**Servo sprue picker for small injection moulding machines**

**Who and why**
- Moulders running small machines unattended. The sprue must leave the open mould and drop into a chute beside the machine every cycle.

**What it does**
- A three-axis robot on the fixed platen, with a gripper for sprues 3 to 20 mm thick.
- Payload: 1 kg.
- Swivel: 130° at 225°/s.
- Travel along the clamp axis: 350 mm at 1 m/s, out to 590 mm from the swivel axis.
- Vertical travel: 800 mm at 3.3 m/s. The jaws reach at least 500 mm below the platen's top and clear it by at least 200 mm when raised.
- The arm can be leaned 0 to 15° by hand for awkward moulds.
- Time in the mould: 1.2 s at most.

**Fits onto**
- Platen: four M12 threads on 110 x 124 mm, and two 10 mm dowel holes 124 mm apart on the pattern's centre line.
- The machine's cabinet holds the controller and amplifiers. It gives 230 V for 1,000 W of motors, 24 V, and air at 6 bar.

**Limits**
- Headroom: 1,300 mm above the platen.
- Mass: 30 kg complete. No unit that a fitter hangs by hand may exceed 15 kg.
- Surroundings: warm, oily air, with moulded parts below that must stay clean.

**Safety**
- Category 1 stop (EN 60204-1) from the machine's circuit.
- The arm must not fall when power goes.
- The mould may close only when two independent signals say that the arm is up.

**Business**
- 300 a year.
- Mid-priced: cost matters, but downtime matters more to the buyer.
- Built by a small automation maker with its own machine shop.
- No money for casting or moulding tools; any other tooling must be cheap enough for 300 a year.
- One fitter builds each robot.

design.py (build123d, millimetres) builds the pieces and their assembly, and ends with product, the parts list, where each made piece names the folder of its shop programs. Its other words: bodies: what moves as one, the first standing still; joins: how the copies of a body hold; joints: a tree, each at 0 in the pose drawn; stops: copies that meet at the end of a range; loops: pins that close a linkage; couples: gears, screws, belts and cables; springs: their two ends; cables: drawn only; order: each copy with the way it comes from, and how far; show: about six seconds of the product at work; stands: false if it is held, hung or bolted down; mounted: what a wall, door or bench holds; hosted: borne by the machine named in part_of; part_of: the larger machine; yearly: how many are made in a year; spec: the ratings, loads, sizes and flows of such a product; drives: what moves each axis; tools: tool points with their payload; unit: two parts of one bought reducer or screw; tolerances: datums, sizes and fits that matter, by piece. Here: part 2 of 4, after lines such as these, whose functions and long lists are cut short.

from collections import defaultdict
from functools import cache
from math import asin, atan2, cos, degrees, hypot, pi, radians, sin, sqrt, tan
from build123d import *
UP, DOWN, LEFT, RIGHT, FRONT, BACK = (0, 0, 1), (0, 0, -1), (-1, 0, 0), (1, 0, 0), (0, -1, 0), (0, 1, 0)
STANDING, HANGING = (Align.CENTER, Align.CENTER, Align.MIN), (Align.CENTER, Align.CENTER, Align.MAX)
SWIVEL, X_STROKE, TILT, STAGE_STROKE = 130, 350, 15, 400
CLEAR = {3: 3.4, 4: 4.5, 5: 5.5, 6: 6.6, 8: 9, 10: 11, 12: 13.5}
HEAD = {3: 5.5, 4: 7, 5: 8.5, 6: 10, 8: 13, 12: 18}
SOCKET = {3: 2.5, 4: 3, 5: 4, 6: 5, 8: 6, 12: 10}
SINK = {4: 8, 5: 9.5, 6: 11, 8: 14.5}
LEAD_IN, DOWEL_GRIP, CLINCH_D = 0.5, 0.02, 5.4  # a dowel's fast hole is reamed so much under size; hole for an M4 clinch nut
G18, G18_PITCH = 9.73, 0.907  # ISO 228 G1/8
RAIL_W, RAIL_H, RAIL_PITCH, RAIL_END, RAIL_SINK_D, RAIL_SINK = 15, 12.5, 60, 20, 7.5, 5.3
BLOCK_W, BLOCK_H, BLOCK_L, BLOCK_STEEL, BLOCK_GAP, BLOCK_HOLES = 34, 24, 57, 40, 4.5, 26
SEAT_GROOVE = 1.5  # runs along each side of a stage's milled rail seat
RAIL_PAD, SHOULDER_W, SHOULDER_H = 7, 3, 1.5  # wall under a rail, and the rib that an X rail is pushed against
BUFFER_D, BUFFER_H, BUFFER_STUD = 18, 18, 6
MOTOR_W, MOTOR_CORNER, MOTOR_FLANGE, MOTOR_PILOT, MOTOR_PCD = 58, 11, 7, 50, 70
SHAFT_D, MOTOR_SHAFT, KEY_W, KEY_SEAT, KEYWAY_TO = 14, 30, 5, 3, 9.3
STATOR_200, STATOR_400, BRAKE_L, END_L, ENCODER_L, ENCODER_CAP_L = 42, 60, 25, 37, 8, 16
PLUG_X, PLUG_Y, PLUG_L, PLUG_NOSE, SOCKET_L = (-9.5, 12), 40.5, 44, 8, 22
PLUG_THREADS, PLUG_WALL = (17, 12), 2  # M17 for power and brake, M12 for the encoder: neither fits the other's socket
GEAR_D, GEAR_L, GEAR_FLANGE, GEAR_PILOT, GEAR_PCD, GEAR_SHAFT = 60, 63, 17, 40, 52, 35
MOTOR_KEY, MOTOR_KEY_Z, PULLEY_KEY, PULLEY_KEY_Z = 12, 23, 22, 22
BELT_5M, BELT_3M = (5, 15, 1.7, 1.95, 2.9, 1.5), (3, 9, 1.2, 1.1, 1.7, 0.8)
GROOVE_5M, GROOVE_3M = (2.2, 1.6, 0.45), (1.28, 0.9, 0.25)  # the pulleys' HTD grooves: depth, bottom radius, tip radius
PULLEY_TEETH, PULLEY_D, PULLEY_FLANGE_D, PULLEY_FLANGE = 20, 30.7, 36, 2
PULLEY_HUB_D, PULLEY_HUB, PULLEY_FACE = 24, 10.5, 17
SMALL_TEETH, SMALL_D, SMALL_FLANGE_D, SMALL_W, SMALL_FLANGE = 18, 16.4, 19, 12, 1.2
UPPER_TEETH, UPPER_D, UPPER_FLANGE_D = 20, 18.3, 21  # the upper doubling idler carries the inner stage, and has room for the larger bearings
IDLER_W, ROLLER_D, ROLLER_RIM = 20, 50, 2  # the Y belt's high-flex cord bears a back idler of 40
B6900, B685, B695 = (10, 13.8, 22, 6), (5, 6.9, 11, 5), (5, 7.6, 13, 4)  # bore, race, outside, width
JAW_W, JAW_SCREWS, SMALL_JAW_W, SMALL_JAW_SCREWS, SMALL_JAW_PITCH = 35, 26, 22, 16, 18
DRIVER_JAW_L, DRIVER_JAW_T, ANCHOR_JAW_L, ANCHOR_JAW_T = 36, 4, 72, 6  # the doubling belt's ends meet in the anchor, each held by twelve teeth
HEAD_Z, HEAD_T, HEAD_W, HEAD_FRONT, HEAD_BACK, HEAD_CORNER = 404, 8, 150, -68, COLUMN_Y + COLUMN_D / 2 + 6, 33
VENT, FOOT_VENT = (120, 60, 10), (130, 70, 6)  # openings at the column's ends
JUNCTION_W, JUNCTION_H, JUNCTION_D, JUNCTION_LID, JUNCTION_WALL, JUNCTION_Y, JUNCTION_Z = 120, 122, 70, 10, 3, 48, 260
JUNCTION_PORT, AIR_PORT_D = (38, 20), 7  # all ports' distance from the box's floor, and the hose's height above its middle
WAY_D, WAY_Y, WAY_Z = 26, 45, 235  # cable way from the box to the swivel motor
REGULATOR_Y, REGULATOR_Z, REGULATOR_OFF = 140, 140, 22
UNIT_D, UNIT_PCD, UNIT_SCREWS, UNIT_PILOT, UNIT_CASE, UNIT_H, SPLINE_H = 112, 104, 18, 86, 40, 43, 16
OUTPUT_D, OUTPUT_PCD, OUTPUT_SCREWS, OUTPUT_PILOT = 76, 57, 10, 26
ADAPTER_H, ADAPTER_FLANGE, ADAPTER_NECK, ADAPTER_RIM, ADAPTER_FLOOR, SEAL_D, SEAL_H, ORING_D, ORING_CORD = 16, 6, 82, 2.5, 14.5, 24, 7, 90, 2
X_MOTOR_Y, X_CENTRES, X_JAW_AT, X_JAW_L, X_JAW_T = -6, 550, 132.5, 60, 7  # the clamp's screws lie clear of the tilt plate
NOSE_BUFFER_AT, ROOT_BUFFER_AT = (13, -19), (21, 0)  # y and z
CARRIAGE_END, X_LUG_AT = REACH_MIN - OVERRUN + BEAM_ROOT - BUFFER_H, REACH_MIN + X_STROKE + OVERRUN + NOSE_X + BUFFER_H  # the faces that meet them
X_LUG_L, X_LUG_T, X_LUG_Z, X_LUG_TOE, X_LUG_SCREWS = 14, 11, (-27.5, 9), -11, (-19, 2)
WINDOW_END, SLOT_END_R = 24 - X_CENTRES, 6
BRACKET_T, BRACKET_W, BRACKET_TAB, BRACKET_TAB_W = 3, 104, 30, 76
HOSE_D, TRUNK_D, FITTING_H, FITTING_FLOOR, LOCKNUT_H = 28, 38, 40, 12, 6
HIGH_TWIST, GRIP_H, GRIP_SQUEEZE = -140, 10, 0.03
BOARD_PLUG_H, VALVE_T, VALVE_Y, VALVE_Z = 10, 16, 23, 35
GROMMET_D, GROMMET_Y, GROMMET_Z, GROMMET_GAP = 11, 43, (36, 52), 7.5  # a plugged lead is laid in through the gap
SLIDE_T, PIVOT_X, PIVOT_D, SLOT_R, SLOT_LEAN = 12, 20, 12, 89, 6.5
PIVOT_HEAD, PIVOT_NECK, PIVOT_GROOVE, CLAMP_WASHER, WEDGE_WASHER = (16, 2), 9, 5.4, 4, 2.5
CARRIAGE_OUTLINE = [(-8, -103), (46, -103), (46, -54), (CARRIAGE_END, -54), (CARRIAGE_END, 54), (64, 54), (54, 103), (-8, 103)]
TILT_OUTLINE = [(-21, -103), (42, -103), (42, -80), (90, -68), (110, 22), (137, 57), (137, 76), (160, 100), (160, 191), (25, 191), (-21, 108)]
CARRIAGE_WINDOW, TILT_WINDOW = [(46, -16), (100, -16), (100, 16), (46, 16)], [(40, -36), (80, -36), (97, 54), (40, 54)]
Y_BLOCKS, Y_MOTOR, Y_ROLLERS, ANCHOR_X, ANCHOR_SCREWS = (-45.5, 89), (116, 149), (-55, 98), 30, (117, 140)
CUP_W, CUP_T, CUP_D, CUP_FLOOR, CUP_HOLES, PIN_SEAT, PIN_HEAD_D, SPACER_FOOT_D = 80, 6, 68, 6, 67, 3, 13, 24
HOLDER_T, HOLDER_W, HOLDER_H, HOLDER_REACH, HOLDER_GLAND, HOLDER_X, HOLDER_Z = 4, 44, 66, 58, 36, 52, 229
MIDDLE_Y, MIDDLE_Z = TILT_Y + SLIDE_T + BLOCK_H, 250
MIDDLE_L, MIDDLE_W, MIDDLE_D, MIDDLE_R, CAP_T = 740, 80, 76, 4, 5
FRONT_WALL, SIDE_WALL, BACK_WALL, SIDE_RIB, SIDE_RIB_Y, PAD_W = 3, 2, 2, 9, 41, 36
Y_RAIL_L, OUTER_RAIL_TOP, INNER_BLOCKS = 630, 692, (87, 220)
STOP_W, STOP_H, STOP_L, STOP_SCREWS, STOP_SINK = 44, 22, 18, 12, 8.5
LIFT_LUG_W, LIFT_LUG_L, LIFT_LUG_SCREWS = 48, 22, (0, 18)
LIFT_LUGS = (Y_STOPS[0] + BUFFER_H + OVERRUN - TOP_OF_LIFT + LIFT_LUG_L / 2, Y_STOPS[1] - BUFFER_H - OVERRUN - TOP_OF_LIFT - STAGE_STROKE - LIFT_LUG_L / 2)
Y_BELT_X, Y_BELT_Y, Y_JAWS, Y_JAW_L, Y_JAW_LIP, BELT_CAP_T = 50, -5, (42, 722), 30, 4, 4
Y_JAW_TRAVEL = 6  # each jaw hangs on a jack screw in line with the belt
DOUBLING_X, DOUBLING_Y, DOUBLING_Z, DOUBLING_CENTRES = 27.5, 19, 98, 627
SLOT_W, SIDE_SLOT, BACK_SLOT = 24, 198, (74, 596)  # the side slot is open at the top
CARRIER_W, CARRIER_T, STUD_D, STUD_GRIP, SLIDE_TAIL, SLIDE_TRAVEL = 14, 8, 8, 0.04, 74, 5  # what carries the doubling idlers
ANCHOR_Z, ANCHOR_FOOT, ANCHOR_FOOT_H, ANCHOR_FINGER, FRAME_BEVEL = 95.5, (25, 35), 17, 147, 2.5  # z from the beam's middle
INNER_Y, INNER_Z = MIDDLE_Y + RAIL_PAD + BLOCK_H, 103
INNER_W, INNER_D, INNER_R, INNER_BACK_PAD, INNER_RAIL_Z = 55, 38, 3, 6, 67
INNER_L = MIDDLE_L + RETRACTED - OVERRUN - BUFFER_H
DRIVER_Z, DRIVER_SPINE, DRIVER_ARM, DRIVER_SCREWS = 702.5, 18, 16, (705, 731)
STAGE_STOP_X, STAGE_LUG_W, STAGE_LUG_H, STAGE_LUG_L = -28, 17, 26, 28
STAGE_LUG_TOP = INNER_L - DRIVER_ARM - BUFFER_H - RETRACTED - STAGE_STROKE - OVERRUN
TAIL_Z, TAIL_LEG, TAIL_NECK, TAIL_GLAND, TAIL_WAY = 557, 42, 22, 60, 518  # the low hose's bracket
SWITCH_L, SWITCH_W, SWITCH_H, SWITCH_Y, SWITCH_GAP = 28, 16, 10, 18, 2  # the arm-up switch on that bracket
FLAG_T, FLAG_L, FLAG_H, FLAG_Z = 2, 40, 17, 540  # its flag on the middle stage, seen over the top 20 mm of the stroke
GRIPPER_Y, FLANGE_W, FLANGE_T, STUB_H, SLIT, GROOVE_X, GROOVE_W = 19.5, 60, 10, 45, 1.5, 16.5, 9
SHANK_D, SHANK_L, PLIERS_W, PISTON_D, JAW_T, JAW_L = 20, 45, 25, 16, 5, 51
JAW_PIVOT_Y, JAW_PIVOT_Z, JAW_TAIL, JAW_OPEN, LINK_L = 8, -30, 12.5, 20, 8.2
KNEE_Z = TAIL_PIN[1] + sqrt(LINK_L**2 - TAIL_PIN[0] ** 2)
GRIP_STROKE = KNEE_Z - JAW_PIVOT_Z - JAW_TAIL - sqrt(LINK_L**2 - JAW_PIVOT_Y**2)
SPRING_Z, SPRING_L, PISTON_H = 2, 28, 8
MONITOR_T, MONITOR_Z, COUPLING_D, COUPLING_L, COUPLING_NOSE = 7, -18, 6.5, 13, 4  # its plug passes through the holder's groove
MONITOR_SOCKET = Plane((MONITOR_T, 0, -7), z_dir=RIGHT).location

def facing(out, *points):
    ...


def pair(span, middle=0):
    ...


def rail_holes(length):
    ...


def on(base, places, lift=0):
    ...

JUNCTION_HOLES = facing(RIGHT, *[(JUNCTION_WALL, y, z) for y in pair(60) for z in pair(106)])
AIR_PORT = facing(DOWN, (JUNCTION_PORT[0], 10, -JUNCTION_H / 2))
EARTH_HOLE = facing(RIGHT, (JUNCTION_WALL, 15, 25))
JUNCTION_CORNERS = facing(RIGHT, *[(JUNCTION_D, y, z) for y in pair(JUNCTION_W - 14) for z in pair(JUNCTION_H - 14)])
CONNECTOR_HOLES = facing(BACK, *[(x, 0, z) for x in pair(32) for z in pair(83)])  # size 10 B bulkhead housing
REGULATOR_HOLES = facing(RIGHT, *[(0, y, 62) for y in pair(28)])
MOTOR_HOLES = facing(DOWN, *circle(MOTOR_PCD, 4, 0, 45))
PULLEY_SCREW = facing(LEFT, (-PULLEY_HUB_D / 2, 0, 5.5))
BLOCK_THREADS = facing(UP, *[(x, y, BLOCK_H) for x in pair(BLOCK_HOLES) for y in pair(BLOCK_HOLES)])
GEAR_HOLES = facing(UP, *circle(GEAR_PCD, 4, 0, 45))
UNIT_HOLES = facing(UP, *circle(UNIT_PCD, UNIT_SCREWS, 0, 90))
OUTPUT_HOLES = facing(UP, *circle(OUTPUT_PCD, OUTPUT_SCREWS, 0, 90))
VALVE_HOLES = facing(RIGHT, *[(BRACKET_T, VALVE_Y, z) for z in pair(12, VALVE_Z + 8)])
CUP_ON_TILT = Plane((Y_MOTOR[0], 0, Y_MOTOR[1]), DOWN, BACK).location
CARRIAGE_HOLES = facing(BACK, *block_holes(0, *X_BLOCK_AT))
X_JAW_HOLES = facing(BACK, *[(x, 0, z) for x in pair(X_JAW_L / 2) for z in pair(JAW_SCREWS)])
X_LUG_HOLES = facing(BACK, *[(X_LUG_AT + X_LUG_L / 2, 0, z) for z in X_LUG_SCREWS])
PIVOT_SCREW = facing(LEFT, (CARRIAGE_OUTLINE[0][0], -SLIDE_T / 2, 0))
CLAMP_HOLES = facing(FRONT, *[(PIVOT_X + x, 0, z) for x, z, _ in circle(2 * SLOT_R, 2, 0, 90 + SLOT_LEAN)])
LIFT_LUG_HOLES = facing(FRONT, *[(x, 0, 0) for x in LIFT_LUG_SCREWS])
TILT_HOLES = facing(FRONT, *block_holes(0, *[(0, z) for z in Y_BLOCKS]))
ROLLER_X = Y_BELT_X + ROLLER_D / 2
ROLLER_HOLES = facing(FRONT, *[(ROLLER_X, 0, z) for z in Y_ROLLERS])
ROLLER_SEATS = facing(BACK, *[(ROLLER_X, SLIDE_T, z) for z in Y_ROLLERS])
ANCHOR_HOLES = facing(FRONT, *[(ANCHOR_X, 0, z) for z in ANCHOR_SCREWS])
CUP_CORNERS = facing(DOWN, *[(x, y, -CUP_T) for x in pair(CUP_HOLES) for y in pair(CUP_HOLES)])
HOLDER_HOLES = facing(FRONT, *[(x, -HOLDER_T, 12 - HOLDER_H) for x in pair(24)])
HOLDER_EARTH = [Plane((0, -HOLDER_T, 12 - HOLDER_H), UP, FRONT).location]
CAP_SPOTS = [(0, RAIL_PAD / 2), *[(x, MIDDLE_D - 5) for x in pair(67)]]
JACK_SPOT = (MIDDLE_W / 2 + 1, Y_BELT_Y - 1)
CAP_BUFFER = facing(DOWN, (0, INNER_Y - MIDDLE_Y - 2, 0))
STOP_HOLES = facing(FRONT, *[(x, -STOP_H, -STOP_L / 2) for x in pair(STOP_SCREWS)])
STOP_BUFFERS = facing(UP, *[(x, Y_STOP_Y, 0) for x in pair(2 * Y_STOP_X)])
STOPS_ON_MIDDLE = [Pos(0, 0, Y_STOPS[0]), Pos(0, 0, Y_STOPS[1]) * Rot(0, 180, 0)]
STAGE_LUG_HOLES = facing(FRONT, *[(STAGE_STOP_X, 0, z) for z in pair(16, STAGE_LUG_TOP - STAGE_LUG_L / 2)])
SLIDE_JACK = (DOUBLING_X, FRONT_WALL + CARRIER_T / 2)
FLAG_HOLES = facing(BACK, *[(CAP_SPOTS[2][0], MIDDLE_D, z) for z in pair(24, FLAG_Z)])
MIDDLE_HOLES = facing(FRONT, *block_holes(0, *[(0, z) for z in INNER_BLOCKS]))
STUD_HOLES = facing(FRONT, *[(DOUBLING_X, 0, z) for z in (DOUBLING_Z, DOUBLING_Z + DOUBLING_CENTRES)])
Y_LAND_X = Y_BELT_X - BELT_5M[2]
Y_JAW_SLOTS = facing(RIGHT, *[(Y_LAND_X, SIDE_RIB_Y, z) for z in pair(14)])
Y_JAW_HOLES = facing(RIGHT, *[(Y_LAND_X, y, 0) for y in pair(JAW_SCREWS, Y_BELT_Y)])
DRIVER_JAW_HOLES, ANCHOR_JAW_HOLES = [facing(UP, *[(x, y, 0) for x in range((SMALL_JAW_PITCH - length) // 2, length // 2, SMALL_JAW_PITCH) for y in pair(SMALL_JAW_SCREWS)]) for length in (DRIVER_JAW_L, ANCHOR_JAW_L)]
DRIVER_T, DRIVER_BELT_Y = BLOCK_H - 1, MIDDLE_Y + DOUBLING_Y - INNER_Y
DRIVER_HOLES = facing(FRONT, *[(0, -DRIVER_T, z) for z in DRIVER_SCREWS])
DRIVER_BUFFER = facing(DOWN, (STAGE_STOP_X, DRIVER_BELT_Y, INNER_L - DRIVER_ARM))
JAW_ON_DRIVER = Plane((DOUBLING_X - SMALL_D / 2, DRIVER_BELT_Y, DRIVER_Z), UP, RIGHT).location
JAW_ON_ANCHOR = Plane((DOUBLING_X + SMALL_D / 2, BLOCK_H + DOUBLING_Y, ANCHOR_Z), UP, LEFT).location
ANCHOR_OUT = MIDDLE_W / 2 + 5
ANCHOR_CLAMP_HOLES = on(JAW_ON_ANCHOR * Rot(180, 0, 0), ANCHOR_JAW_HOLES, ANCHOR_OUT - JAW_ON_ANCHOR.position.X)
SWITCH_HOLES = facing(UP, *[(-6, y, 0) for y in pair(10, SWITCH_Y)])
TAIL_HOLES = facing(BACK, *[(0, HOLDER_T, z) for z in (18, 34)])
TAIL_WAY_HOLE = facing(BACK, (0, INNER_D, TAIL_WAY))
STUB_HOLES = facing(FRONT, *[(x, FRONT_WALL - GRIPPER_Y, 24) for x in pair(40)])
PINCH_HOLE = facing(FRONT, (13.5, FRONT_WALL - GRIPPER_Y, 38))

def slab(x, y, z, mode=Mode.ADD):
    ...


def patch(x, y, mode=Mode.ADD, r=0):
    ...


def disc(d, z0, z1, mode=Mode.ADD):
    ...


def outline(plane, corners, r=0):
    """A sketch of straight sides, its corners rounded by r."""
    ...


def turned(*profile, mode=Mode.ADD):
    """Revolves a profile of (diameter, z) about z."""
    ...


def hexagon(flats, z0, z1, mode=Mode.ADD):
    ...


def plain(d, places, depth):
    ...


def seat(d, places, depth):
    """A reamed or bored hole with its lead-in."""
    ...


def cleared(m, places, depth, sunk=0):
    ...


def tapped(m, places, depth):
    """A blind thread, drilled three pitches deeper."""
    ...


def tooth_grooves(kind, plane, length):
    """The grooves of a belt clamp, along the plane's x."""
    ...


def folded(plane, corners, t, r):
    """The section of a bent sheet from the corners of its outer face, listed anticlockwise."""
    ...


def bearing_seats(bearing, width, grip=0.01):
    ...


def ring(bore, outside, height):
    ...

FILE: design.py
@cache
def make_y_belt_jaw():
    wall = MIDDLE_W / 2
    with BuildPart() as part:
        with BuildSketch(Plane.YZ.offset(Y_LAND_X)):
            patch((Y_BELT_Y - JAW_W / 2, SIDE_RIB_Y + 8), pair(Y_JAW_L), r=2)
            with Locations(*[(p.position.Y, p.position.Z) for p in Y_JAW_SLOTS]):  # travel for the belt's tension
                SlotCenterToCenter(Y_JAW_TRAVEL, CLEAR[5], rotation=90, mode=Mode.SUBTRACT)
        extrude(amount=wall - Y_JAW_LIP - Y_LAND_X)
        slab((0, wall), (0, MIDDLE_D), pair(Y_JAW_L), Mode.SUBTRACT)
        tooth_grooves(BELT_5M, Plane((Y_LAND_X, Y_BELT_Y, 0), UP, RIGHT), Y_JAW_L)
        plain(4, Y_JAW_HOLES, Y_LAND_X - wall + Y_JAW_LIP)
        tapped(5, facing(UP, (*JACK_SPOT, Y_JAW_L / 2)) + facing(DOWN, (*JACK_SPOT, -Y_JAW_L / 2)), 14.5)
    return part.part


@cache
def make_y_belt_cap():
    with BuildPart() as part:
        with BuildSketch():
            RectangleRounded(Y_JAW_L, JAW_W, 2)
        extrude(amount=BELT_5M[2] + BELT_CAP_T)
        slab(pair(Y_JAW_L), pair(BELT_5M[1] + 0.4), (0, BELT_5M[2] - 0.1), Mode.SUBTRACT)
        with GridLocations(0, JAW_SCREWS, 1, 2):
            Hole(CLEAR[4] / 2)
    return part.part


def small_jaw(length, t):
    with BuildSketch(mode=Mode.PRIVATE) as plan:
        RectangleRounded(length, SMALL_JAW_W, 2)
    extrude(plan.sketch, t)
    tooth_grooves(BELT_3M, Plane((0, 0, 0), RIGHT, DOWN), length)


@cache
def make_doubling_jaw():
    with BuildPart() as part:
        small_jaw(DRIVER_JAW_L, DRIVER_JAW_T)
        cleared(3, on(Pos(0, 0, DRIVER_JAW_T), DRIVER_JAW_HOLES), DRIVER_JAW_T)
    return part.part


@cache
def make_anchor_jaw():
    with BuildPart() as part:
        small_jaw(ANCHOR_JAW_L, ANCHOR_JAW_T)
        plain(3, on(Pos(0, 0, ANCHOR_JAW_T), ANCHOR_JAW_HOLES), ANCHOR_JAW_T)
    return part.part


@cache
def make_belt_anchor():
    """Reaches from the tilt plate round the middle stage and in through its side slot. Its clamp is screwed from outside."""
    (land, belt, _), blade = JAW_ON_ANCHOR.position, MIDDLE_W / 2 + 1
    (near, far), (low, high) = pair(SMALL_JAW_W, belt), pair(ANCHOR_JAW_L, ANCHOR_Z)
    with BuildPart() as part:
        slab((ANCHOR_FOOT[0], ANCHOR_OUT), (0, far), (low, high))
        slab((0, blade), (ANCHOR_FOOT_H, near), (low, high), Mode.SUBTRACT)
        slab((0, land), (near, far), (low, high), Mode.SUBTRACT)
        slab((0, land + BELT_3M[2] - 0.1), pair(BELT_3M[1] + 0.4, belt), (low, high), Mode.SUBTRACT)
        slab(ANCHOR_FOOT, (0, ANCHOR_FOOT_H), (high, ANCHOR_FINGER))  # passes between the lift's buffer and the Y belt's jaw
        cleared(3, ANCHOR_CLAMP_HOLES, ANCHOR_OUT - land)
        tapped(5, ANCHOR_HOLES, 11)
    return part.part


@cache
def make_belt_driver():
    """A spine on the inner stage above its rail, a leg beside the rail for the belt's clamp, and an arm for the buffer."""
    land, half, base, (low, high) = JAW_ON_DRIVER.position.X, DRIVER_SPINE / 2, INNER_RAIL_Z + Y_RAIL_L + 1, pair(DRIVER_JAW_L, DRIVER_Z)
    with BuildPart() as part:
        with BuildSketch(Plane.XZ) as plan:
            patch((-half, half), (base, INNER_L))
            patch((half, land), (low, high))
            patch((STAGE_STOP_X - BUFFER_D / 2, 0), (INNER_L - DRIVER_ARM, INNER_L))
            fillet([v for v in plan.vertices() if abs(v.X) == half and v.Y in (base, high, INNER_L - DRIVER_ARM)], 3.5)
        extrude(amount=DRIVER_T)
        slab((land - BELT_3M[2] + 0.1, land), pair(BELT_3M[1] + 0.4, DRIVER_BELT_Y), (low, high), Mode.SUBTRACT)
        cleared(5, DRIVER_HOLES, DRIVER_T, 9.5)
        tapped(3, on(JAW_ON_DRIVER, DRIVER_JAW_HOLES), 7)
        tapped(5, DRIVER_BUFFER, 7.5)
    return part.part


# ---- What the slides' buffers stand on and strike

@cache
def make_x_lug():
    x = (X_LUG_AT, X_LUG_AT + X_LUG_L)
    with BuildPart() as part:
        slab(x, (NOSE_BUFFER_AT[0] - BUFFER_D / 2 - BLOCK_H, 0), X_LUG_Z)
        slab(x, (-BLOCK_H, -X_LUG_T), (X_LUG_TOE, X_LUG_Z[1]), Mode.SUBTRACT)  # clears the belt and its idler
        tapped(5, X_LUG_HOLES[:1], 10.5)
        plain(5, X_LUG_HOLES[1:], X_LUG_T)
    return part.part


@cache
def make_stop_block():
    with BuildPart() as part:
        with BuildSketch(Plane.XZ):
            patch(pair(STOP_W), (-STOP_L, 0), r=1)
        extrude(amount=STOP_H)
        cleared(6, STOP_HOLES, STOP_H, STOP_SINK)
        tapped(5, STOP_BUFFERS, 7.5)
    return part.part


@cache
def make_lift_lug():
    """Bridges the rail in front of a ball block."""
    with BuildPart() as part:
        with BuildSketch(Plane.XZ):
            RectangleRounded(LIFT_LUG_W, LIFT_LUG_L, 1)
        extrude(amount=BLOCK_GAP - BLOCK_H)
        slab(pair(RAIL_W + 2), (BLOCK_H - RAIL_H - 1, BLOCK_H), pair(LIFT_LUG_L), Mode.SUBTRACT)
        plain(6, LIFT_LUG_HOLES, BLOCK_H)
    return part.part


@cache
def make_stage_lug():
    with BuildPart() as part:
        with BuildSketch(Plane.XZ):
            patch(pair(STAGE_LUG_W, STAGE_STOP_X), (STAGE_LUG_TOP - STAGE_LUG_L, STAGE_LUG_TOP), r=1)
        extrude(amount=-STAGE_LUG_H)
        tapped(5, STAGE_LUG_HOLES, 10.5)
    return part.part


# ---- Carriage and vertical unit

@cache
def make_carriage_plate():
    with BuildPart() as part:
        extrude(outline(Plane.XZ, CARRIAGE_OUTLINE, 7), SLIDE_T)
        extrude(outline(Plane.XZ, CARRIAGE_WINDOW, 7), SLIDE_T, mode=Mode.SUBTRACT)
        with BuildSketch(Plane.XZ):
            for start in (90, 270):
                with BuildLine(mode=Mode.PRIVATE):
                    arc = CenterArc((PIVOT_X, 0), SLOT_R, start + SLOT_LEAN, -TILT)
                SlotArc(arc, 8.4)
        extrude(amount=SLIDE_T, dir=FRONT, mode=Mode.SUBTRACT)
        seat(PIVOT_D, facing(BACK, (PIVOT_X, 0, 0)), SLIDE_T)
        cleared(4, CARRIAGE_HOLES, SLIDE_T, 5)
        cleared(4, on(Pos(X_JAW_AT, 0, 0), X_JAW_HOLES), SLIDE_T, 8)
        cleared(5, X_LUG_HOLES, SLIDE_T, 5.2)
        plain(5, PIVOT_SCREW, PIVOT_X - PIVOT_SCREW[0].position.X)
    return part.part


@cache
def make_tilt_plate():
    with BuildPart() as part:
        extrude(outline(Plane.XZ, TILT_OUTLINE, 7), -SLIDE_T)
        extrude(outline(Plane.XZ, TILT_WINDOW, 9), -SLIDE_T, mode=Mode.SUBTRACT)
        seat(PIVOT_D, facing(BACK, (PIVOT_X, SLIDE_T, 0)), SLIDE_T)
        seat(CUP_D, facing(FRONT, CUP_ON_TILT.position), SLIDE_T)
        plain(8, CLAMP_HOLES, SLIDE_T)
        plain(5, on(CUP_ON_TILT, CUP_CORNERS, -CUP_T) + on(Pos(HOLDER_X, HOLDER_T, HOLDER_Z), HOLDER_HOLES), SLIDE_T)
        plain(4, on(Pos(HOLDER_X, HOLDER_T, HOLDER_Z), HOLDER_EARTH), SLIDE_T)
        cleared(4, TILT_HOLES, SLIDE_T, 5)
        cleared(6, [p for z in LIFT_LUGS for p in on(Pos(0, 0, z), LIFT_LUG_HOLES)], SLIDE_T, 6.5)
        cleared(5, ROLLER_HOLES + ANCHOR_HOLES, SLIDE_T, 5.2)
        seat(B6900[0], ROLLER_SEATS, PIN_SEAT)
    return part.part


@cache
def make_pivot_pin():
    """Pressed into the tilt plate up to its head. A set screw in the carriage stands in its groove, and keeps the arm on while the clamp screws are loose."""
    tight, free, end, (head, thick), (near, far) = PIVOT_D + 0.04, PIVOT_D - 0.05, SLIDE_T - 0.1, PIVOT_HEAD, pair(PIVOT_GROOVE, SLIDE_T / 2)
    with BuildPart() as part:
        turned((0, -SLIDE_T - thick), (head, -SLIDE_T - thick), (head, -SLIDE_T), (tight, -SLIDE_T), (tight, -0.5), (free, 0),
               (free, near), (PIVOT_NECK, near), (PIVOT_NECK, far), (free, far), (free, end - 0.5), (free - 1, end), (0, end))
    return part.part


@cache
def make_gearhead_cup():
    with BuildPart() as part:
        with BuildSketch():
            RectangleRounded(CUP_W, CUP_W, 6)
        extrude(amount=-CUP_T)
        turned((0, 0), (CUP_D - 0.04, 0), (CUP_D - 0.04, SLIDE_T - LEAD_IN), (CUP_D - 0.04 - 2 * LEAD_IN, SLIDE_T), (0, SLIDE_T))
        seat(GEAR_D + 1, facing(DOWN, (0, 0, -CUP_T)), CUP_T + SLIDE_T - CUP_FLOOR)
        seat(GEAR_PILOT, facing(DOWN, (0, 0, SLIDE_T - CUP_FLOOR)), CUP_FLOOR)
        cleared(5, on(Pos(0, 0, SLIDE_T), GEAR_HOLES), CUP_FLOOR)
        cleared(5, CUP_CORNERS, CUP_T)
    return part.part


@cache
def make_hose_holder():
    with BuildPart() as part:
        extrude(folded(Plane.YZ, [(0, -HOLDER_H), (0, 0), (-HOLDER_REACH, 0)], HOLDER_T, HOLDER_T), HOLDER_W / 2, both=True)
        fillet(part.edges().filter_by(Axis.Z).group_by(Axis.Y)[0], 12)
        plain(25.4, facing(UP, (0, -HOLDER_GLAND, 0)), HOLDER_T)  # M25 fitting
        cleared(5, HOLDER_HOLES, HOLDER_T)
        cleared(4, HOLDER_EARTH, HOLDER_T)
    return part.part


def seat_grooves():
    with Locations(*[(x, 0) for x in pair(RAIL_W + SEAT_GROOVE)]):
        Circle(SEAT_GROOVE / 2, mode=Mode.SUBTRACT)


@cache
def make_middle_profile():
    half = MIDDLE_W / 2
    with BuildPart() as part:
        with BuildSketch():
            patch((-half, half), (0, MIDDLE_D), r=MIDDLE_R)
            with BuildSketch(mode=Mode.SUBTRACT) as room:
                patch(pair(MIDDLE_W - 2 * SIDE_WALL), (FRONT_WALL, MIDDLE_D - BACK_WALL))
                patch(pair(PAD_W), (0, RAIL_PAD), Mode.SUBTRACT)
                patch((half - SIDE_RIB, half), pair(10, SIDE_RIB_Y), Mode.SUBTRACT)
                for s in (1, -1):
                    patch((s * (half - 11), s * half), (MIDDLE_D - 9, MIDDLE_D), Mode.SUBTRACT)
                fillet(room.vertices(), 1.5)
            seat_grooves()
        extrude(amount=MIDDLE_L)
        with BuildSketch(Plane.YZ.offset(half)):  # for the doubling belt's anchor
            patch(pair(SLOT_W, DOUBLING_Y), (SIDE_SLOT, MIDDLE_L + 10), r=SLOT_END_R)
        extrude(amount=-SIDE_WALL, mode=Mode.SUBTRACT)
        with BuildSketch(Plane.XZ.offset(-MIDDLE_D)):  # for the low hose's bracket
            patch(pair(SLOT_W), BACK_SLOT, r=SLOT_END_R)
        extrude(amount=BACK_WALL, mode=Mode.SUBTRACT)
        with BuildSketch(Plane.XZ):  # the lower idler slides to tension the doubling belt
            with Locations((DOUBLING_X, DOUBLING_Z)):
                SlotCenterToCenter(SLIDE_TRAVEL, CLEAR[4], rotation=90)
        extrude(amount=-FRONT_WALL, mode=Mode.SUBTRACT)
        cleared(4, STUD_HOLES[1:], FRONT_WALL)
        cleared(5, STAGE_LUG_HOLES, FRONT_WALL)
        plain(4, facing(FRONT, *[(0, 0, OUTER_RAIL_TOP - s) for s in rail_holes(Y_RAIL_L)]), RAIL_PAD)
        plain(6, [p for stop in STOPS_ON_MIDDLE for p in on(stop, STOP_HOLES, -STOP_H)], RAIL_PAD)
        cleared(4, MIDDLE_HOLES, RAIL_PAD)
        plain(4, FLAG_HOLES, 9)
        for z in Y_JAWS:
            plain(5, on(Pos(half - Y_LAND_X, 0, z), Y_JAW_SLOTS), SIDE_RIB)
        tapped(4, facing(UP, *[(x, y, MIDDLE_L) for x, y in CAP_SPOTS]) + facing(DOWN, *[(x, y, 0) for x, y in CAP_SPOTS]), 9)
    return part.part


def end_plate_outline(left):
    """The middle stage's section with an ear for a Y belt jaw's jack screw."""
    half, (x, y) = MIDDLE_W / 2, JACK_SPOT
    return outline(Plane.XY, [(left, 0), (x - 8, 0), (x - 8, y - 8), (x + 8, y - 8), (x + 8, 10), (half, 20), (half, MIDDLE_D), (left, MIDDLE_D)], MIDDLE_R)


@cache
def make_top_cap():
    with BuildPart() as part:
        extrude(end_plate_outline(-MIDDLE_W / 2 - 4), CAP_T)
        cleared(4, facing(UP, *[(x, y, CAP_T) for x, y in CAP_SPOTS]), CAP_T)
        cleared(5, facing(UP, (*JACK_SPOT, CAP_T)), CAP_T)
        plain(5, CAP_BUFFER, CAP_T)
    return part.part


@cache
def make_end_frame():
    front = INNER_Y - MIDDLE_Y
    with BuildPart() as part:
        extrude(end_plate_outline(-MIDDLE_W / 2), -CAP_T)
        with BuildSketch() as window:
            patch(pair(INNER_W + 3), (front - 4, front + INNER_D + 1.5))
            patch(pair(RAIL_W + 5), (front - RAIL_H - 2.5, front))
            fillet(window.vertices(), 4.5)
        extrude(amount=-CAP_T, mode=Mode.SUBTRACT)
        for edge, s in ((JACK_SPOT[0] + 8, 1), (-MIDDLE_W / 2, -1)):
            extrude(outline(Plane.XZ, [(edge, -CAP_T), (edge, FRAME_BEVEL - CAP_T), (edge - s * FRAME_BEVEL, -CAP_T)]), MIDDLE_D, both=True, mode=Mode.SUBTRACT)
        cleared(4, facing(UP, *[(x, y, 0) for x, y in [*CAP_SPOTS, SLIDE_JACK]]), CAP_T)
        cleared(5, facing(UP, (*JACK_SPOT, 0)), CAP_T)
    return part.part


@cache
def make_inner_profile():
    with BuildPart() as part:
        with BuildSketch():
            patch(pair(INNER_W), (0, INNER_D), r=INNER_R)
            with BuildSketch(mode=Mode.SUBTRACT) as room:
                patch(pair(INNER_W - 2 * SIDE_WALL), (FRONT_WALL, INNER_D - SIDE_WALL))
                patch(pair(RAIL_W - 2), (0, RAIL_PAD), Mode.SUBTRACT)
                patch(pair(RAIL_W), (INNER_D - INNER_BACK_PAD, INNER_D), Mode.SUBTRACT)
                fillet(room.vertices(), 1.5)
            seat_grooves()
        extrude(amount=INNER_L)
        plain(4, facing(FRONT, *[(0, 0, INNER_RAIL_Z + s) for s in rail_holes(Y_RAIL_L)]), RAIL_PAD)
        plain(5, on(Pos(0, DRIVER_T, 0), DRIVER_HOLES), RAIL_PAD)
        cleared(4, on(Pos(0, GRIPPER_Y - FRONT_WALL, 0), STUB_HOLES + PINCH_HOLE), FRONT_WALL)
        plain(4, on(Pos(0, INNER_D - HOLDER_T, TAIL_Z), TAIL_HOLES), INNER_BACK_PAD)
        plain(GROMMET_D, TAIL_WAY_HOLE, INNER_BACK_PAD)  # air tube and monitor lead enter here
    return part.part


@cache
def make_tail_bracket():
    neck, pad, end = TAIL_NECK / 2, HOLDER_W / 2, TAIL_GLAND + HOLDER_W / 2
    side = [(neck, -10), (neck, 24), (pad, 44), (pad, end)]
    with BuildPart() as part:
        extrude(folded(Plane.YZ, [(0, TAIL_LEG), (0, -HOLDER_T), (end, -HOLDER_T)], HOLDER_T, HOLDER_T), pad, both=True)
        extrude(outline(Plane.XY, side + [(-x, y) for x, y in reversed(side)], 8), TAIL_LEG, both=True, mode=Mode.INTERSECT)
        plain(25.4, facing(UP, (0, TAIL_GLAND, 0)), HOLDER_T)  # M25 fitting
        cleared(4, TAIL_HOLES, HOLDER_T)
        plain(3, SWITCH_HOLES, HOLDER_T)
    return part.part


@cache
def make_switch_flag():
    blade = TAIL_NECK / 2 + SWITCH_GAP
    with BuildPart() as part:
        extrude(folded(Plane.XY.offset(FLAG_Z), [(blade, MIDDLE_D + FLAG_H), (blade, MIDDLE_D), (MIDDLE_W / 2 - 1, MIDDLE_D)], FLAG_T, FLAG_T), FLAG_L / 2, both=True)
        cleared(4, on(Pos(0, FLAG_T, 0), FLAG_HOLES), FLAG_T)
    return part.part


@cache
def make_gripper_holder():
    front, back, high = FRONT_WALL - GRIPPER_Y, INNER_D - INNER_BACK_PAD - GRIPPER_Y - 0.3, (-FLANGE_T, STUB_H)
    with BuildPart() as part:
        with BuildSketch():
            patch(pair(FLANGE_W), (-GRIPPER_Y, INNER_D - GRIPPER_Y), r=INNER_R)
        extrude(amount=-FLANGE_T)
        with BuildSketch():
            patch(pair(INNER_W - 2 * SIDE_WALL - 0.6), (front, back), r=2)
        extrude(amount=STUB_H)
        slab(pair(RAIL_W + 2), (-GRIPPER_Y, RAIL_PAD - GRIPPER_Y + 0.3), high, Mode.SUBTRACT)  # clears the rail's pad
        slab((GROOVE_X, FLANGE_W), pair(GROOVE_W), high, Mode.SUBTRACT)  # way for the monitor's lead
        seat(SHANK_D, [Pos(0, 0, -FLANGE_T) * Rot(180, 0, 0)], FLANGE_T + STUB_H)
        slab((0, FLANGE_W), pair(SLIT), high, Mode.SUBTRACT)
        plain(4, PINCH_HOLE, back - front)
        cleared(4, PINCH_HOLE, -front, 7)
        tapped(4, STUB_HOLES, 8.1)
    return part.part


# ---- Bought: servomotors (z from the flange's face, along the shaft), gearheads and the strain wave unit

def motor_body(z0, z1):
    with BuildSketch(Plane.XY.offset(z0), mode=Mode.PRIVATE) as section:
        Rectangle(MOTOR_W, MOTOR_W)
        chamfer(section.vertices(), MOTOR_CORNER)
        with PolarLocations(MOTOR_PCD / 2, 4, 45):
            Circle(SINK[5] / 2, mode=Mode.SUBTRACT)
    extrude(section.sketch, z1 - z0)


def motor_flange(z0, z1):
    half = MOTOR_W / 2
    extrude(outline(Plane.XY.offset(z0), [(-half, -half), (half, -half), (half, half), (-half, half)], 4), z1 - z0)


def key_seat(length, z):
    with BuildSketch(Plane.YZ.offset(SHAFT_D / 2 - KEY_SEAT), mode=Mode.PRIVATE) as slot:
        with Locations((0, z)):
            SlotOverall(length, KEY_W, rotation=90)
    extrude(slot.sketch, KEY_W, mode=Mode.SUBTRACT)


def make_stator(length):
    with BuildPart() as part:
        motor_body(-length, -MOTOR_FLANGE)
        motor_flange(-MOTOR_FLANGE, 0)
        disc(MOTOR_PILOT - 0.02, 0, 3)
        disc(SHAFT_D + 0.06, -length, 3, Mode.SUBTRACT)
        disc(31, -length, -10, Mode.SUBTRACT)
        cleared(5, on(Pos(), MOTOR_HOLES, MOTOR_FLANGE), MOTOR_FLANGE)
    return part.part


def make_rotor(length, brake=0):
    with BuildPart() as part:
        disc(SHAFT_D - 0.01, -length - brake - END_L, MOTOR_SHAFT)
        chamfer(part.edges().sort_by(Axis.Z)[-1], LEAD_IN)
        disc(30, 0.05 - length, -10.05)  # magnets
        disc(6, -length - brake - END_L - 14, -length)  # drives the encoder
        if brake:
            disc(40, -length - 8, -length - 4)  # brake disc
        key_seat(MOTOR_KEY, MOTOR_KEY_Z)
        disc(5, MOTOR_SHAFT - 12, MOTOR_SHAFT, Mode.SUBTRACT)
    return part.part


def make_brake():
    with BuildPart() as part:
        motor_body(-BRAKE_L, 0)
        disc(SHAFT_D + 1, -BRAKE_L, 0, Mode.SUBTRACT)
        disc(42, -8.2, -3.8, Mode.SUBTRACT)
    return part.part


def make_motor_end(sockets):
    """The rear bearing shield with the sockets for power and encoder."""
    with BuildPart() as part:
        motor_body(-END_L, 0)
        for socket, thread in zip(sockets, PLUG_THREADS):
            x, r = socket.position.X, thread / 2 + PLUG_WALL
            slab(pair(2 * r, x), (0, PLUG_Y), pair(SOCKET_L, -END_L / 2))
            with Locations((x, PLUG_Y, -END_L / 2)):
                Cylinder(r, SOCKET_L)
            plain(thread, [socket], PLUG_NOSE + 2)
        disc(SHAFT_D + 0.06, -END_L, 0, Mode.SUBTRACT)
        disc(46, -END_L, -14, Mode.SUBTRACT)
    return part.part


def make_encoder():
    with BuildPart() as part:
        motor_body(-ENCODER_L, 0)
        disc(37, -ENCODER_L - 12, 0)
        disc(6.1, -16, 0, Mode.SUBTRACT)
    return part.part


def make_encoder_cap():
    with BuildPart() as part:
        motor_body(-ENCODER_CAP_L, 0)
        turned((0, 0), (0, -ENCODER_CAP_L), (MOTOR_W - 12, -ENCODER_CAP_L), (MOTOR_W + 12, 12 - ENCODER_CAP_L), (MOTOR_W + 12, 0), mode=Mode.INTERSECT)
        disc(42, 2 - ENCODER_CAP_L, 0, Mode.SUBTRACT)
    return part.part


@cache
def make_motor_plug(thread):
    nut = thread + 2 * PLUG_WALL
    with BuildPart() as part:
        turned((0, -PLUG_NOSE), (thread, -PLUG_NOSE), (thread, 0), (nut, 0), (nut, 14), (nut - 2, 14), (nut - 2, PLUG_L - 10), (10, PLUG_L), (0, PLUG_L))
    return part.part


def make_gear_housing():
    with BuildPart() as part:
        disc(GEAR_D, GEAR_FLANGE - GEAR_L, 0)
        motor_flange(-GEAR_L, GEAR_FLANGE - GEAR_L)
        disc(GEAR_PILOT - 0.02, 0, 3)
        turned((0, -GEAR_L), (MOTOR_PILOT, -GEAR_L), (MOTOR_PILOT, 3.5 - GEAR_L), (20, 3.5 - GEAR_L), (20, -58), (26, -58), (26, -29), (42, -29), (42, -10), (17, -10), (17, 3), (0, 3), mode=Mode.SUBTRACT)
        plain(5, GEAR_HOLES + on(Pos(0, 0, -GEAR_L), MOTOR_HOLES), 12)
    return part.part


def keyed_bore(z0, z1):
    disc(SHAFT_D, z0, z1, Mode.SUBTRACT)
    slab((0, KEYWAY_TO), pair(KEY_W), (z0, z1), Mode.SUBTRACT)


def make_sun_shaft():
    with BuildPart() as part:
        disc(25.94, -57.95, -29.05)
        disc(12, -30, -16)
        keyed_bore(-GEAR_L, MOTOR_SHAFT - GEAR_L + 1)
    return part.part


def make_planet_carrier():
    with BuildPart() as part:
        turned((0, -15), (12.1, -15), (12.1, -28.95), (41.94, -28.95), (41.94, -10.05), (16.94, -10.05), (16.94, 5), (SHAFT_D - 0.01, 5), (SHAFT_D - 0.01, GEAR_SHAFT - 0.5), (SHAFT_D - 1, GEAR_SHAFT), (0, GEAR_SHAFT))
        key_seat(PULLEY_KEY, PULLEY_KEY_Z)
    return part.part


@cache
def make_key(length):
    with BuildPart() as part:
        with BuildSketch(Plane.YZ):
            SlotOverall(length, KEY_W, rotation=90)
        extrude(amount=KEY_W)
    return part.part


def make_circular_spline():
    with BuildPart() as part:
        turned((UNIT_PILOT + 1, 0), (UNIT_D, 0), (UNIT_D, SPLINE_H), (82, SPLINE_H), (82, 3), (UNIT_PILOT, 3), (UNIT_PILOT, 0.5))
        cleared(4, on(Pos(0, 0, SPLINE_H), UNIT_HOLES), SPLINE_H)
    return part.part


def make_crossed_roller_outer():
    race = OUTPUT_D + 0.06
    with BuildPart() as part:
        turned((88, SPLINE_H), (UNIT_D, SPLINE_H), (UNIT_D, UNIT_CASE), (race, UNIT_CASE), (race, 38), (race + 10, 33), (race, 28), (race, 27), (88, 27))
        cleared(4, on(Pos(0, 0, UNIT_CASE), UNIT_HOLES), UNIT_CASE)
    return part.part

def make_crossed_roller_inner():
    with BuildPart() as part:
        turned((0, 26), (OUTPUT_D, 26), (OUTPUT_D, 28), (OUTPUT_D + 10, 33), (OUTPUT_D, 38), (OUTPUT_D, UNIT_H), (OUTPUT_PILOT, UNIT_H), (OUTPUT_PILOT, UNIT_H - 6), (0, UNIT_H - 6))
        plain(8, on(Pos(0, 0, UNIT_H), OUTPUT_HOLES), 12)
    return part.part


def make_flexspline():
    with BuildPart() as part:
        turned((80.4, 4), (81.6, 4), (81.6, 25), (79.6, 26), (20, 26), (20, 23), (50, 23), (50, 25), (79, 25), (80.4, 24))
    return part.part


def make_wave_generator():
    shaft_end = MOTOR_SHAFT - ADAPTER_H
    with BuildPart() as part:
        disc(80.3, 5, 13)
        disc(26, 0, shaft_end + 3)
        keyed_bore(0, shaft_end)
        Hole(CLEAR[5] / 2)
    return part.part


def make_shaft_seal():
    with BuildPart() as part:
        turned((16, 0), (SEAL_D - 1, 0), (SEAL_D, 0.5), (SEAL_D, SEAL_H), (21, SEAL_H), (21, 2), (18, 2), (17, 6), (SHAFT_D - 0.2, 6), (SHAFT_D - 0.2, 5))
    return part.part


def make_o_ring():
    with BuildPart() as part:
        Torus((ORING_D + ORING_CORD) / 2, ORING_CORD / 2)
    return part.part


# ---- Bought: guides (along x, the rail's foot on z = 0), buffers, pulleys, belts, bearings

def rail_section(x, play=0):
    half, top = RAIL_W / 2 + play, RAIL_H + play
    side = [(half, 0), (half, 3.5 + play), (half - 2, 5.5 + play), (half - 2, 7.5 - play), (half, 9.5 - play), (half, top - 1), (half - 1, top)]
    return outline(Plane.YZ.offset(x), side + [(-y, z) for y, z in reversed(side)])


def rail_mouths(length):
    return facing(UP, *[(s, 0, RAIL_H) for s in rail_holes(length)])


@cache
def make_rail(length):
    with BuildPart() as part:
        extrude(rail_section(0), length)
        plain(CLEAR[4], rail_mouths(length), RAIL_H)
        plain(RAIL_SINK_D, rail_mouths(length), RAIL_SINK)
    return part.part


@cache
def make_rail_cap():
    with BuildPart() as part:
        disc(RAIL_SINK_D, -1.1, 0)
    return part.part


@cache
def make_ball_block():
    with BuildPart() as part:
        slab(pair(BLOCK_STEEL), pair(BLOCK_W), (BLOCK_GAP, BLOCK_H))
        slab(pair(BLOCK_L), pair(BLOCK_W - 1), (BLOCK_GAP, BLOCK_H - 1))  # end caps with wipers
        extrude(rail_section(-BLOCK_L, 0.03), 2 * BLOCK_L, mode=Mode.SUBTRACT)
        plain(4, BLOCK_THREADS, 7)
    return part.part


@cache
def make_buffer(d, height, m, stud):
    with BuildPart() as part:
        turned(*shank(m, stud), (d, 0), (d, height - 1), (d - 2, height), (0, height))
    return part.part


def toothed_wheel(teeth, d, groove, flange_d, flange, z0, z1):
    """HTD teeth between two flanges, from z0 to z1 overall."""
    depth, bottom, tip = groove
    with BuildSketch(Plane.XY.offset(z0), mode=Mode.PRIVATE) as wheel:
        Circle(d / 2)
        with PolarLocations(d / 2, teeth):
            SlotOverall(2 * depth, 2 * bottom, mode=Mode.SUBTRACT)
        fillet([v for v in wheel.vertices() if hypot(v.X, v.Y) > d / 2 - 0.01], tip)
    extrude(wheel.sketch, z1 - z0)
    disc(flange_d, z0, z0 + flange)
    disc(flange_d, z1 - flange, z1)


@cache
def make_drive_pulley():
    top = PULLEY_HUB + PULLEY_FACE + PULLEY_FLANGE
    with BuildPart() as part:
        disc(PULLEY_HUB_D, 0, PULLEY_HUB)
        toothed_wheel(PULLEY_TEETH, PULLEY_D, GROOVE_5M, PULLEY_FLANGE_D, PULLEY_FLANGE, PULLEY_HUB - PULLEY_FLANGE, top)
        seat(SHAFT_D, facing(DOWN, (0, 0, 0)) + facing(UP, (0, 0, top)), top)
        slab((0, KEYWAY_TO), pair(KEY_W), (0, top), Mode.SUBTRACT)  # DIN 6885 keyway 5 x 5
        plain(4, PULLEY_SCREW, PULLEY_HUB_D / 2)
    return part.part


@cache
def make_x_idler():
    with BuildPart() as part:
        toothed_wheel(PULLEY_TEETH, PULLEY_D, GROOVE_5M, PULLEY_FLANGE_D, PULLEY_FLANGE, 0, IDLER_W)
        bearing_seats(B6900, IDLER_W)
    return part.part


@cache
def make_doubling_idler():
    with BuildPart() as part:
        toothed_wheel(SMALL_TEETH, SMALL_D, GROOVE_3M, SMALL_FLANGE_D, SMALL_FLANGE, 0, SMALL_W)
        bearing_seats(B685, SMALL_W)
    return part.part


@cache
def make_upper_doubling_idler():
    with BuildPart() as part:
        toothed_wheel(UPPER_TEETH, UPPER_D, GROOVE_3M, UPPER_FLANGE_D, SMALL_FLANGE, 0, SMALL_W)
        bearing_seats(B695, SMALL_W)
    return part.part


def belt_line(wheels, ends, lift):
    """Edges of a line round wheels (x, y, r), lift behind the belt's toothed face; r is negative where the belt's back rides. ends: the first and last heading."""
    spans = [atan2(b[1] - a[1], b[0] - a[0]) + asin((a[2] - b[2]) / hypot(b[0] - a[0], b[1] - a[1])) for a, b in zip(wheels, wheels[1:])]
    headings, edges = [radians(ends[0]), *spans, radians(ends[1])], []
    for (x, y, r), come, go in zip(wheels, headings, headings[1:]):
        wrap = (go - come) % (2 * pi) - (2 * pi if r < 0 else 0)
        points = [(x + (r + lift) * sin(come + wrap * f), y - (r + lift) * cos(come + wrap * f)) for f in (0, 0.5, 1)]
        edges += ([Edge.make_line(edges[-1] @ 1, points[0])] if edges else []) + [Edge.make_three_point_arc(*points)]
    return edges


def belt_teeth(kind, edges, first, lift):
    """Corners of the toothed face, along a pitch line that lies lift behind it."""
    pitch, _, _, height, root, tip = kind
    corners = []
    for edge in edges:
        while first < edge.length - 0.01:
            middle, along = edge @ (first / edge.length), edge % (first / edge.length)
            inward = along.rotate(Axis.Z, 90)
            corners += [middle + along * u + inward * (lift + v) for u, v in ((-root / 2, 0), (-tip / 2, height), (tip / 2, height), (root / 2, 0))]
            first += pitch
        first = max(first - edge.length, 0)
    return corners


# An open length round two equal pulleys, whose ends meet in a clamp; drawn closed, and with straight tooth flanks
def make_looped_belt(kind, centres, teeth, d):
    lift = teeth * kind[0] / (2 * pi) - d / 2
    cord = belt_line([(0, 0, d / 2), (centres, 0, d / 2)], (180, 180), lift)
    toothed = Wire.make_polygon(belt_teeth(kind, [*cord, Edge.make_line(cord[-1] @ 1, cord[0] @ 0)], 0, lift))
    with BuildPart() as part:
        with BuildSketch(mode=Mode.PRIVATE) as back, Locations((centres / 2, 0)):
            SlotCenterToCenter(centres, d + 2 * kind[2])
        extrude(Face(back.wire(), [toothed]), kind[1], dir=UP)
    return part.part


# Its ends meet in the anchor; drawn closed, with its strands parallel as far as the clamps travel
def make_doubling_belt():
    pitch, width, back = BELT_3M[:3]
    lift, spread, bend = SMALL_TEETH * pitch / (2 * pi) - SMALL_D / 2, DOUBLING_CENTRES - 25, 50
    out, home = [(spread, y, -bend) for y in pair(SMALL_D + 2 * bend)]
    wheels = [(0, 0, SMALL_D / 2), out, (DOUBLING_CENTRES, 0, UPPER_D / 2), home]
    rear, cord = [[*line, Edge.make_line(line[-1] @ 1, line[0] @ 0)] for line in (belt_line(wheels, (180, 180), back), belt_line(wheels, (180, 180), lift))]
    teeth = round(sum(e.length for e in cord) / pitch)
    toothed = Wire.make_polygon(belt_teeth(BELT_3M, cord, 0, lift)[:4 * teeth])
    with BuildPart() as part:
        extrude(Face(Wire(rear), [toothed]), width, dir=UP)
    return part.part


# The Y belt is one open length, drawn as the run that travels with the middle stage and the bight that stays on the drive
def make_y_belt_run():
    pitch, width, back = BELT_5M[:3]
    length = Y_JAWS[1] - Y_JAWS[0] + Y_JAW_L
    toothed = belt_teeth(BELT_5M, [Edge.make_line((0, 0), (0, length))], pitch / 2, 0)
    with BuildPart() as part:
        extrude(Face(Wire.make_polygon([(0, 0), *toothed, (0, length), (back, length), (back, 0)])), width, dir=UP)
    return part.part


def make_y_belt_bight():
    pitch, width, back = BELT_5M[:3]
    low, high = [(ROLLER_X, z, -ROLLER_D / 2 - back) for z in Y_ROLLERS]
    wheels, lift = [low, (*Y_MOTOR, PULLEY_D / 2), high], PULLEY_TEETH * pitch / (2 * pi) - PULLEY_D / 2
    rear, cord = belt_line(wheels, (90, 90), back), belt_line(wheels, (90, 90), lift)
    crown = sum(e.length for e in cord[:2]) + (PULLEY_D / 2 + lift) * (pi - atan2((cord[1] % 0).Y, (cord[1] % 0).X))
    toothed = Wire.make_polygon([rear[0] @ 0, *belt_teeth(BELT_5M, cord, crown % pitch + pitch, lift)[:-1], rear[-1] @ 1], close=False)
    with BuildPart() as part:
        extrude(Face(Wire([*toothed.edges(), *rear])), width, dir=UP)
        slab((0, Y_BELT_X + 0.1), pair(600), (0, width), Mode.SUBTRACT)
    return part.part


@cache
def make_inner_ring(bearing):
    bore, race, _, width = bearing
    with BuildPart() as part:
        turned((bore + 0.6, 0), (race, 0), (race, width), (bore + 0.6, width), (bore, width - 0.3), (bore, 0.3))
    return part.part


@cache
def make_outer_ring(bearing):
    _, race, outside, width = bearing
    with BuildPart() as part:
        turned((outside - 2, 0), (outside - 0.6, 0), (outside, 0.3), (outside, width - 0.3), (outside - 0.6, width), (outside - 2, width),
               (outside - 2, width - 0.3), (race + 0.06, width - 0.3), (race + 0.06, 0.3), (outside - 2, 0.3))
    return part.part


# ---- Bought: sprue pliers

def make_pliers_body():
    half, top = PLIERS_W / 2, SPRING_Z + SPRING_L + PISTON_H
    with BuildPart() as part:
        slab((-half, half), (-half, half), (-35, -4))
        chamfer(part.edges().filter_by(Axis.Z), 1.5)
        slab(pair(PLIERS_W - 3), pair(16), (-40, -35))
        turned((0, -4), (24, -4), (24, 0), (SHANK_D - 0.02, 0), (SHANK_D - 0.02, SHANK_L), (17, SHANK_L), (17, SHANK_L + 13), (0, SHANK_L + 13))  # M17x1 end
        hexagon(17.2, SHANK_L, SHANK_L + 5)
        slab(pair(12), pair(PLIERS_W), (-40, -6), Mode.SUBTRACT)
        with Locations(*[(0, y, JAW_PIVOT_Z) for y in pair(2 * JAW_PIVOT_Y)]):
            Cylinder(2, PLIERS_W + 1, rotation=(0, 90, 0))
        turned((0, -7), (5.06, -7), (5.06, SPRING_Z), (PISTON_D, SPRING_Z), (PISTON_D, top), (5, top), (5, SHANK_L + 5), (G18, SHANK_L + 5), (G18, SHANK_L + 13), (0, SHANK_L + 13), mode=Mode.SUBTRACT)
    return part.part


def make_pliers_piston():
    low = SPRING_Z + SPRING_L
    with BuildPart() as part:
        turned((0, KNEE_Z - 2.5), (5, KNEE_Z - 2.5), (5, SPRING_Z + GRIP_STROKE), (8, SPRING_Z + GRIP_STROKE), (8, low), (PISTON_D - 0.06, low), (PISTON_D - 0.06, low + PISTON_H), (0, low + PISTON_H))
        with Locations((0, 0, KNEE_Z)):
            Cylinder(1.5, 11.6, rotation=(0, 90, 0))
    return part.part


def make_pliers_spring():
    return ring(10, 12, SPRING_L)


@cache
def make_pliers_link():
    with BuildPart() as part:
        with BuildSketch(Plane.YZ.offset(JAW_T / 2 + 0.1)):
            with Locations((LINK_L / 2, 0)):
                SlotCenterToCenter(LINK_L, 6)
            with Locations((0, 0), (LINK_L, 0)):
                Circle(1.53, mode=Mode.SUBTRACT)
        extrude(amount=3.3)
    return part.part


@cache
def make_pliers_jaw():
    bite = 0.1 - JAW_PIVOT_Y
    teeth = [(bite + 0.8 * (k % 2), -21 - 1.5 * k) for k in range(21)]
    with BuildPart() as part:
        with BuildSketch(Plane.YZ):
            Polygon((-2.5, JAW_TAIL), (-3.5, -5), *teeth, (bite + 3, -JAW_L), (-0.5, -32), (3.5, -10), (2.5, JAW_TAIL), align=None)
            with Locations((0, JAW_TAIL)):
                Circle(3)
        extrude(amount=JAW_T / 2, both=True)
        Cylinder(4.2, 11.9, rotation=(0, 90, 0))
        with Locations((0, 0, JAW_TAIL)):
            Cylinder(1.5, 5.8, rotation=(0, 90, 0), align=STANDING)
        Cylinder(2.03, 12, rotation=(0, 90, 0), mode=Mode.SUBTRACT)
    return part.part


def make_pliers_monitor():
    with BuildPart() as part:
        slab((0, MONITOR_T), pair(10), pair(22))
        chamfer(part.edges().group_by(Axis.X)[-1], 1)
        plain(5, [MONITOR_SOCKET], COUPLING_NOSE + 1)
    return part.part


def make_monitor_coupling():
    with BuildPart() as part:
        turned((0, -COUPLING_NOSE), (5, -COUPLING_NOSE), (5, 0), (COUPLING_D, 0), (COUPLING_D, COUPLING_L - 4), (4, COUPLING_L), (0, COUPLING_L))
    return part.part


def make_arm_up_switch():
    with BuildPart() as part:
        slab((TAIL_NECK / 2 - SWITCH_L, TAIL_NECK / 2), pair(SWITCH_W, SWITCH_Y), (0, SWITCH_H))
        cleared(3, on(Pos(0, 0, SWITCH_H), SWITCH_HOLES), SWITCH_H)
    return part.part


def make_push_in_fitting():
    with BuildPart() as part:
        disc(G18, -6, 14)
        hexagon(13, 0, 8)
        disc(3, -6, 14, Mode.SUBTRACT)
    return part.part


# ---- Bought: hose fittings, junction box, air supply

@cache
def make_hose_fitting(thread, hose):
    with BuildPart() as part:
        turned((thread - 6, -11), (thread, -11), (thread, 0), (hose + 7, 0), (hose + 7, 8), (hose + 5, 8), (hose + 5, 12), (hose + 7, 12), (hose + 7, FITTING_H - 2), (hose + 4, FITTING_H),
               (hose + 0.6, FITTING_H), (hose + 0.6, FITTING_FLOOR), (thread - 6, FITTING_FLOOR))
    return part.part


@cache
def make_grommet(bore, hole, wall):
    with BuildPart() as part:
        turned((bore, 2), (bore, -wall - 2), (hole - 1, -wall - 2), (hole + 1, -wall), (hole, -wall), (hole, 0), (hole + 3, 0), (hole + 3, 2))
    return part.part


@cache
def make_cable_grip(thread, *leads):
    with BuildPart() as part:
        Cylinder((thread / 2 - 3) * (1 + GRIP_SQUEEZE), GRIP_H)
        for x, y, d in leads:
            plain(d, facing(UP, (x, y, GRIP_H / 2)), GRIP_H)
    return part.part


def make_column_plug():
    w, d, r = VENT
    with BuildPart() as part:
        with BuildSketch():
            RectangleRounded(w + 6, d + 6, r + 3)
        extrude(amount=2)
        with BuildSketch():
            RectangleRounded(w, d, r)
            RectangleRounded(w - 3, d - 3, r - 1.5, mode=Mode.SUBTRACT)
        extrude(amount=-HEAD_T)
    return part.part


def make_junction_box():
    x, z = JUNCTION_PORT
    with BuildPart() as part:
        with BuildSketch(Plane.YZ):
            RectangleRounded(JUNCTION_W, JUNCTION_H, 6)
        extrude(amount=JUNCTION_D)
        with BuildSketch(Plane.YZ.offset(JUNCTION_WALL)):
            Rectangle(JUNCTION_W - 2 * JUNCTION_WALL, JUNCTION_H - 24)
            Rectangle(JUNCTION_W - 24, JUNCTION_H - 2 * JUNCTION_WALL)
        extrude(amount=JUNCTION_D, mode=Mode.SUBTRACT)
        plain(4, JUNCTION_CORNERS, 12)
        cleared(4, JUNCTION_HOLES + EARTH_HOLE, JUNCTION_WALL)
        plain(WAY_D, facing(RIGHT, (JUNCTION_WALL, WAY_Y - JUNCTION_Y, WAY_Z - JUNCTION_Z)), JUNCTION_WALL)
        plain(40.4, facing(FRONT, (x, -JUNCTION_W / 2, z)), JUNCTION_WALL)
        plain(AIR_PORT_D, AIR_PORT, JUNCTION_WALL)
        slab(pair(35, x), (JUNCTION_W / 2 - JUNCTION_WALL, JUNCTION_W), pair(60), Mode.SUBTRACT)
        cleared(4, on(Pos(x, JUNCTION_W / 2, 0), CONNECTOR_HOLES), JUNCTION_WALL)
    return part.part


def make_junction_lid():
    with BuildPart() as part:
        with BuildSketch(Plane.YZ.offset(JUNCTION_D)):
            RectangleRounded(JUNCTION_W, JUNCTION_H, 6)
        extrude(amount=JUNCTION_LID)
        chamfer(part.edges().group_by(Axis.X)[-1], 1.5)
        slab((JUNCTION_D, JUNCTION_D + JUNCTION_LID - JUNCTION_WALL), pair(JUNCTION_W - 24), pair(JUNCTION_H - 2 * JUNCTION_WALL), Mode.SUBTRACT)
        cleared(4, on(Pos(JUNCTION_LID, 0, 0), JUNCTION_CORNERS), JUNCTION_LID, 4)
    return part.part


def make_base_connector():
    with BuildPart() as part:
        with BuildSketch(Plane.XZ):
            RectangleRounded(43, 93, 4)
        extrude(amount=-4)
        with BuildSketch(Plane.XZ):
            RectangleRounded(43, 73, 5)
        extrude(amount=-28)
        slab(pair(34), (-10, 0), pair(57))
        cleared(4, on(Pos(), CONNECTOR_HOLES, 4), 4)
        slab(pair(36), (18, 28), pair(66), Mode.SUBTRACT)
        plain(2.5, facing(BACK, *[(5 * i - 12.5, 18, 6 * k - 18) for i in range(6) for k in range(7)]), 8)
        with Locations((0, 16, 0)):  # pegs for the hood's lever
            Cylinder(3.5, 55, rotation=(0, 90, 0))
    return part.part


def make_filter_regulator():
    with BuildPart() as part:
        turned((0, -82), (10, -82), (10, -72), (26, -68), (34, -56), (34, 0), (28, 0), (28, 48), (24, 52), (0, 52))
        slab(pair(40), pair(40), pair(36))
        slab((-REGULATOR_OFF, 2 - REGULATOR_OFF), pair(40), (-18, 70))
        with Locations((20, 0, 0)):  # gauge
            Cylinder(14, 12, rotation=(0, 90, 0), align=STANDING)
        plain(6, facing(BACK, (0, 20, 0)), 20)
        plain(4, facing(FRONT, (0, -20, 0)), 20)
        cleared(4, on(Pos(2 - REGULATOR_OFF, 0, 0), REGULATOR_HOLES), 2)
    return part.part


def make_valve():
    with BuildPart() as part:
        slab((0, VALVE_T), pair(18), (-2, 20))
        slab((1, VALVE_T - 1), pair(16), (-24, -2))  # coil
        with Locations(*[(VALVE_T / 2, y, 20) for y in pair(10)]):
            Cylinder(4, 5, align=STANDING)
        cleared(3, on(Pos(VALVE_T - BRACKET_T, -VALVE_Y, -VALVE_Z), VALVE_HOLES), VALVE_T)
    return part.part


def make_board_plug(poles):
    """A shrouded header of 2.5 mm pitch with its keyed plug."""
    with BuildPart() as part:
        slab(pair(2.5 * poles + 2.4), (-3.4, 2.35), (0, 7))
        slab(pair(2.5 * poles + 0.8), pair(4), (7, BOARD_PLUG_H))
    return part.part


# ---- Bought: fasteners

def shank(m, length):
    return (0, -length), (0.8 * m, -length), (m, 0.1 * m - length), (m, 0)


@cache
def make_cap_screw(m, length):
    with BuildPart() as part:
        turned(*shank(m, length), (HEAD[m], 0), (HEAD[m], 0.9 * m), (HEAD[m] - 0.2 * m, m), (0, m))
        hexagon(SOCKET[m], 0.45 * m, m, Mode.SUBTRACT)
    return part.part


@cache
def make_button_screw(m, length):
    with BuildPart() as part:
        turned(*shank(m, length), (1.9 * m, 0), (1.9 * m, 0.1 * m), (1.6 * m, 0.3 * m), (0.8 * m, 0.55 * m), (0, 0.55 * m))
        hexagon(0.6 * m, 0.2 * m, m, Mode.SUBTRACT)
    return part.part
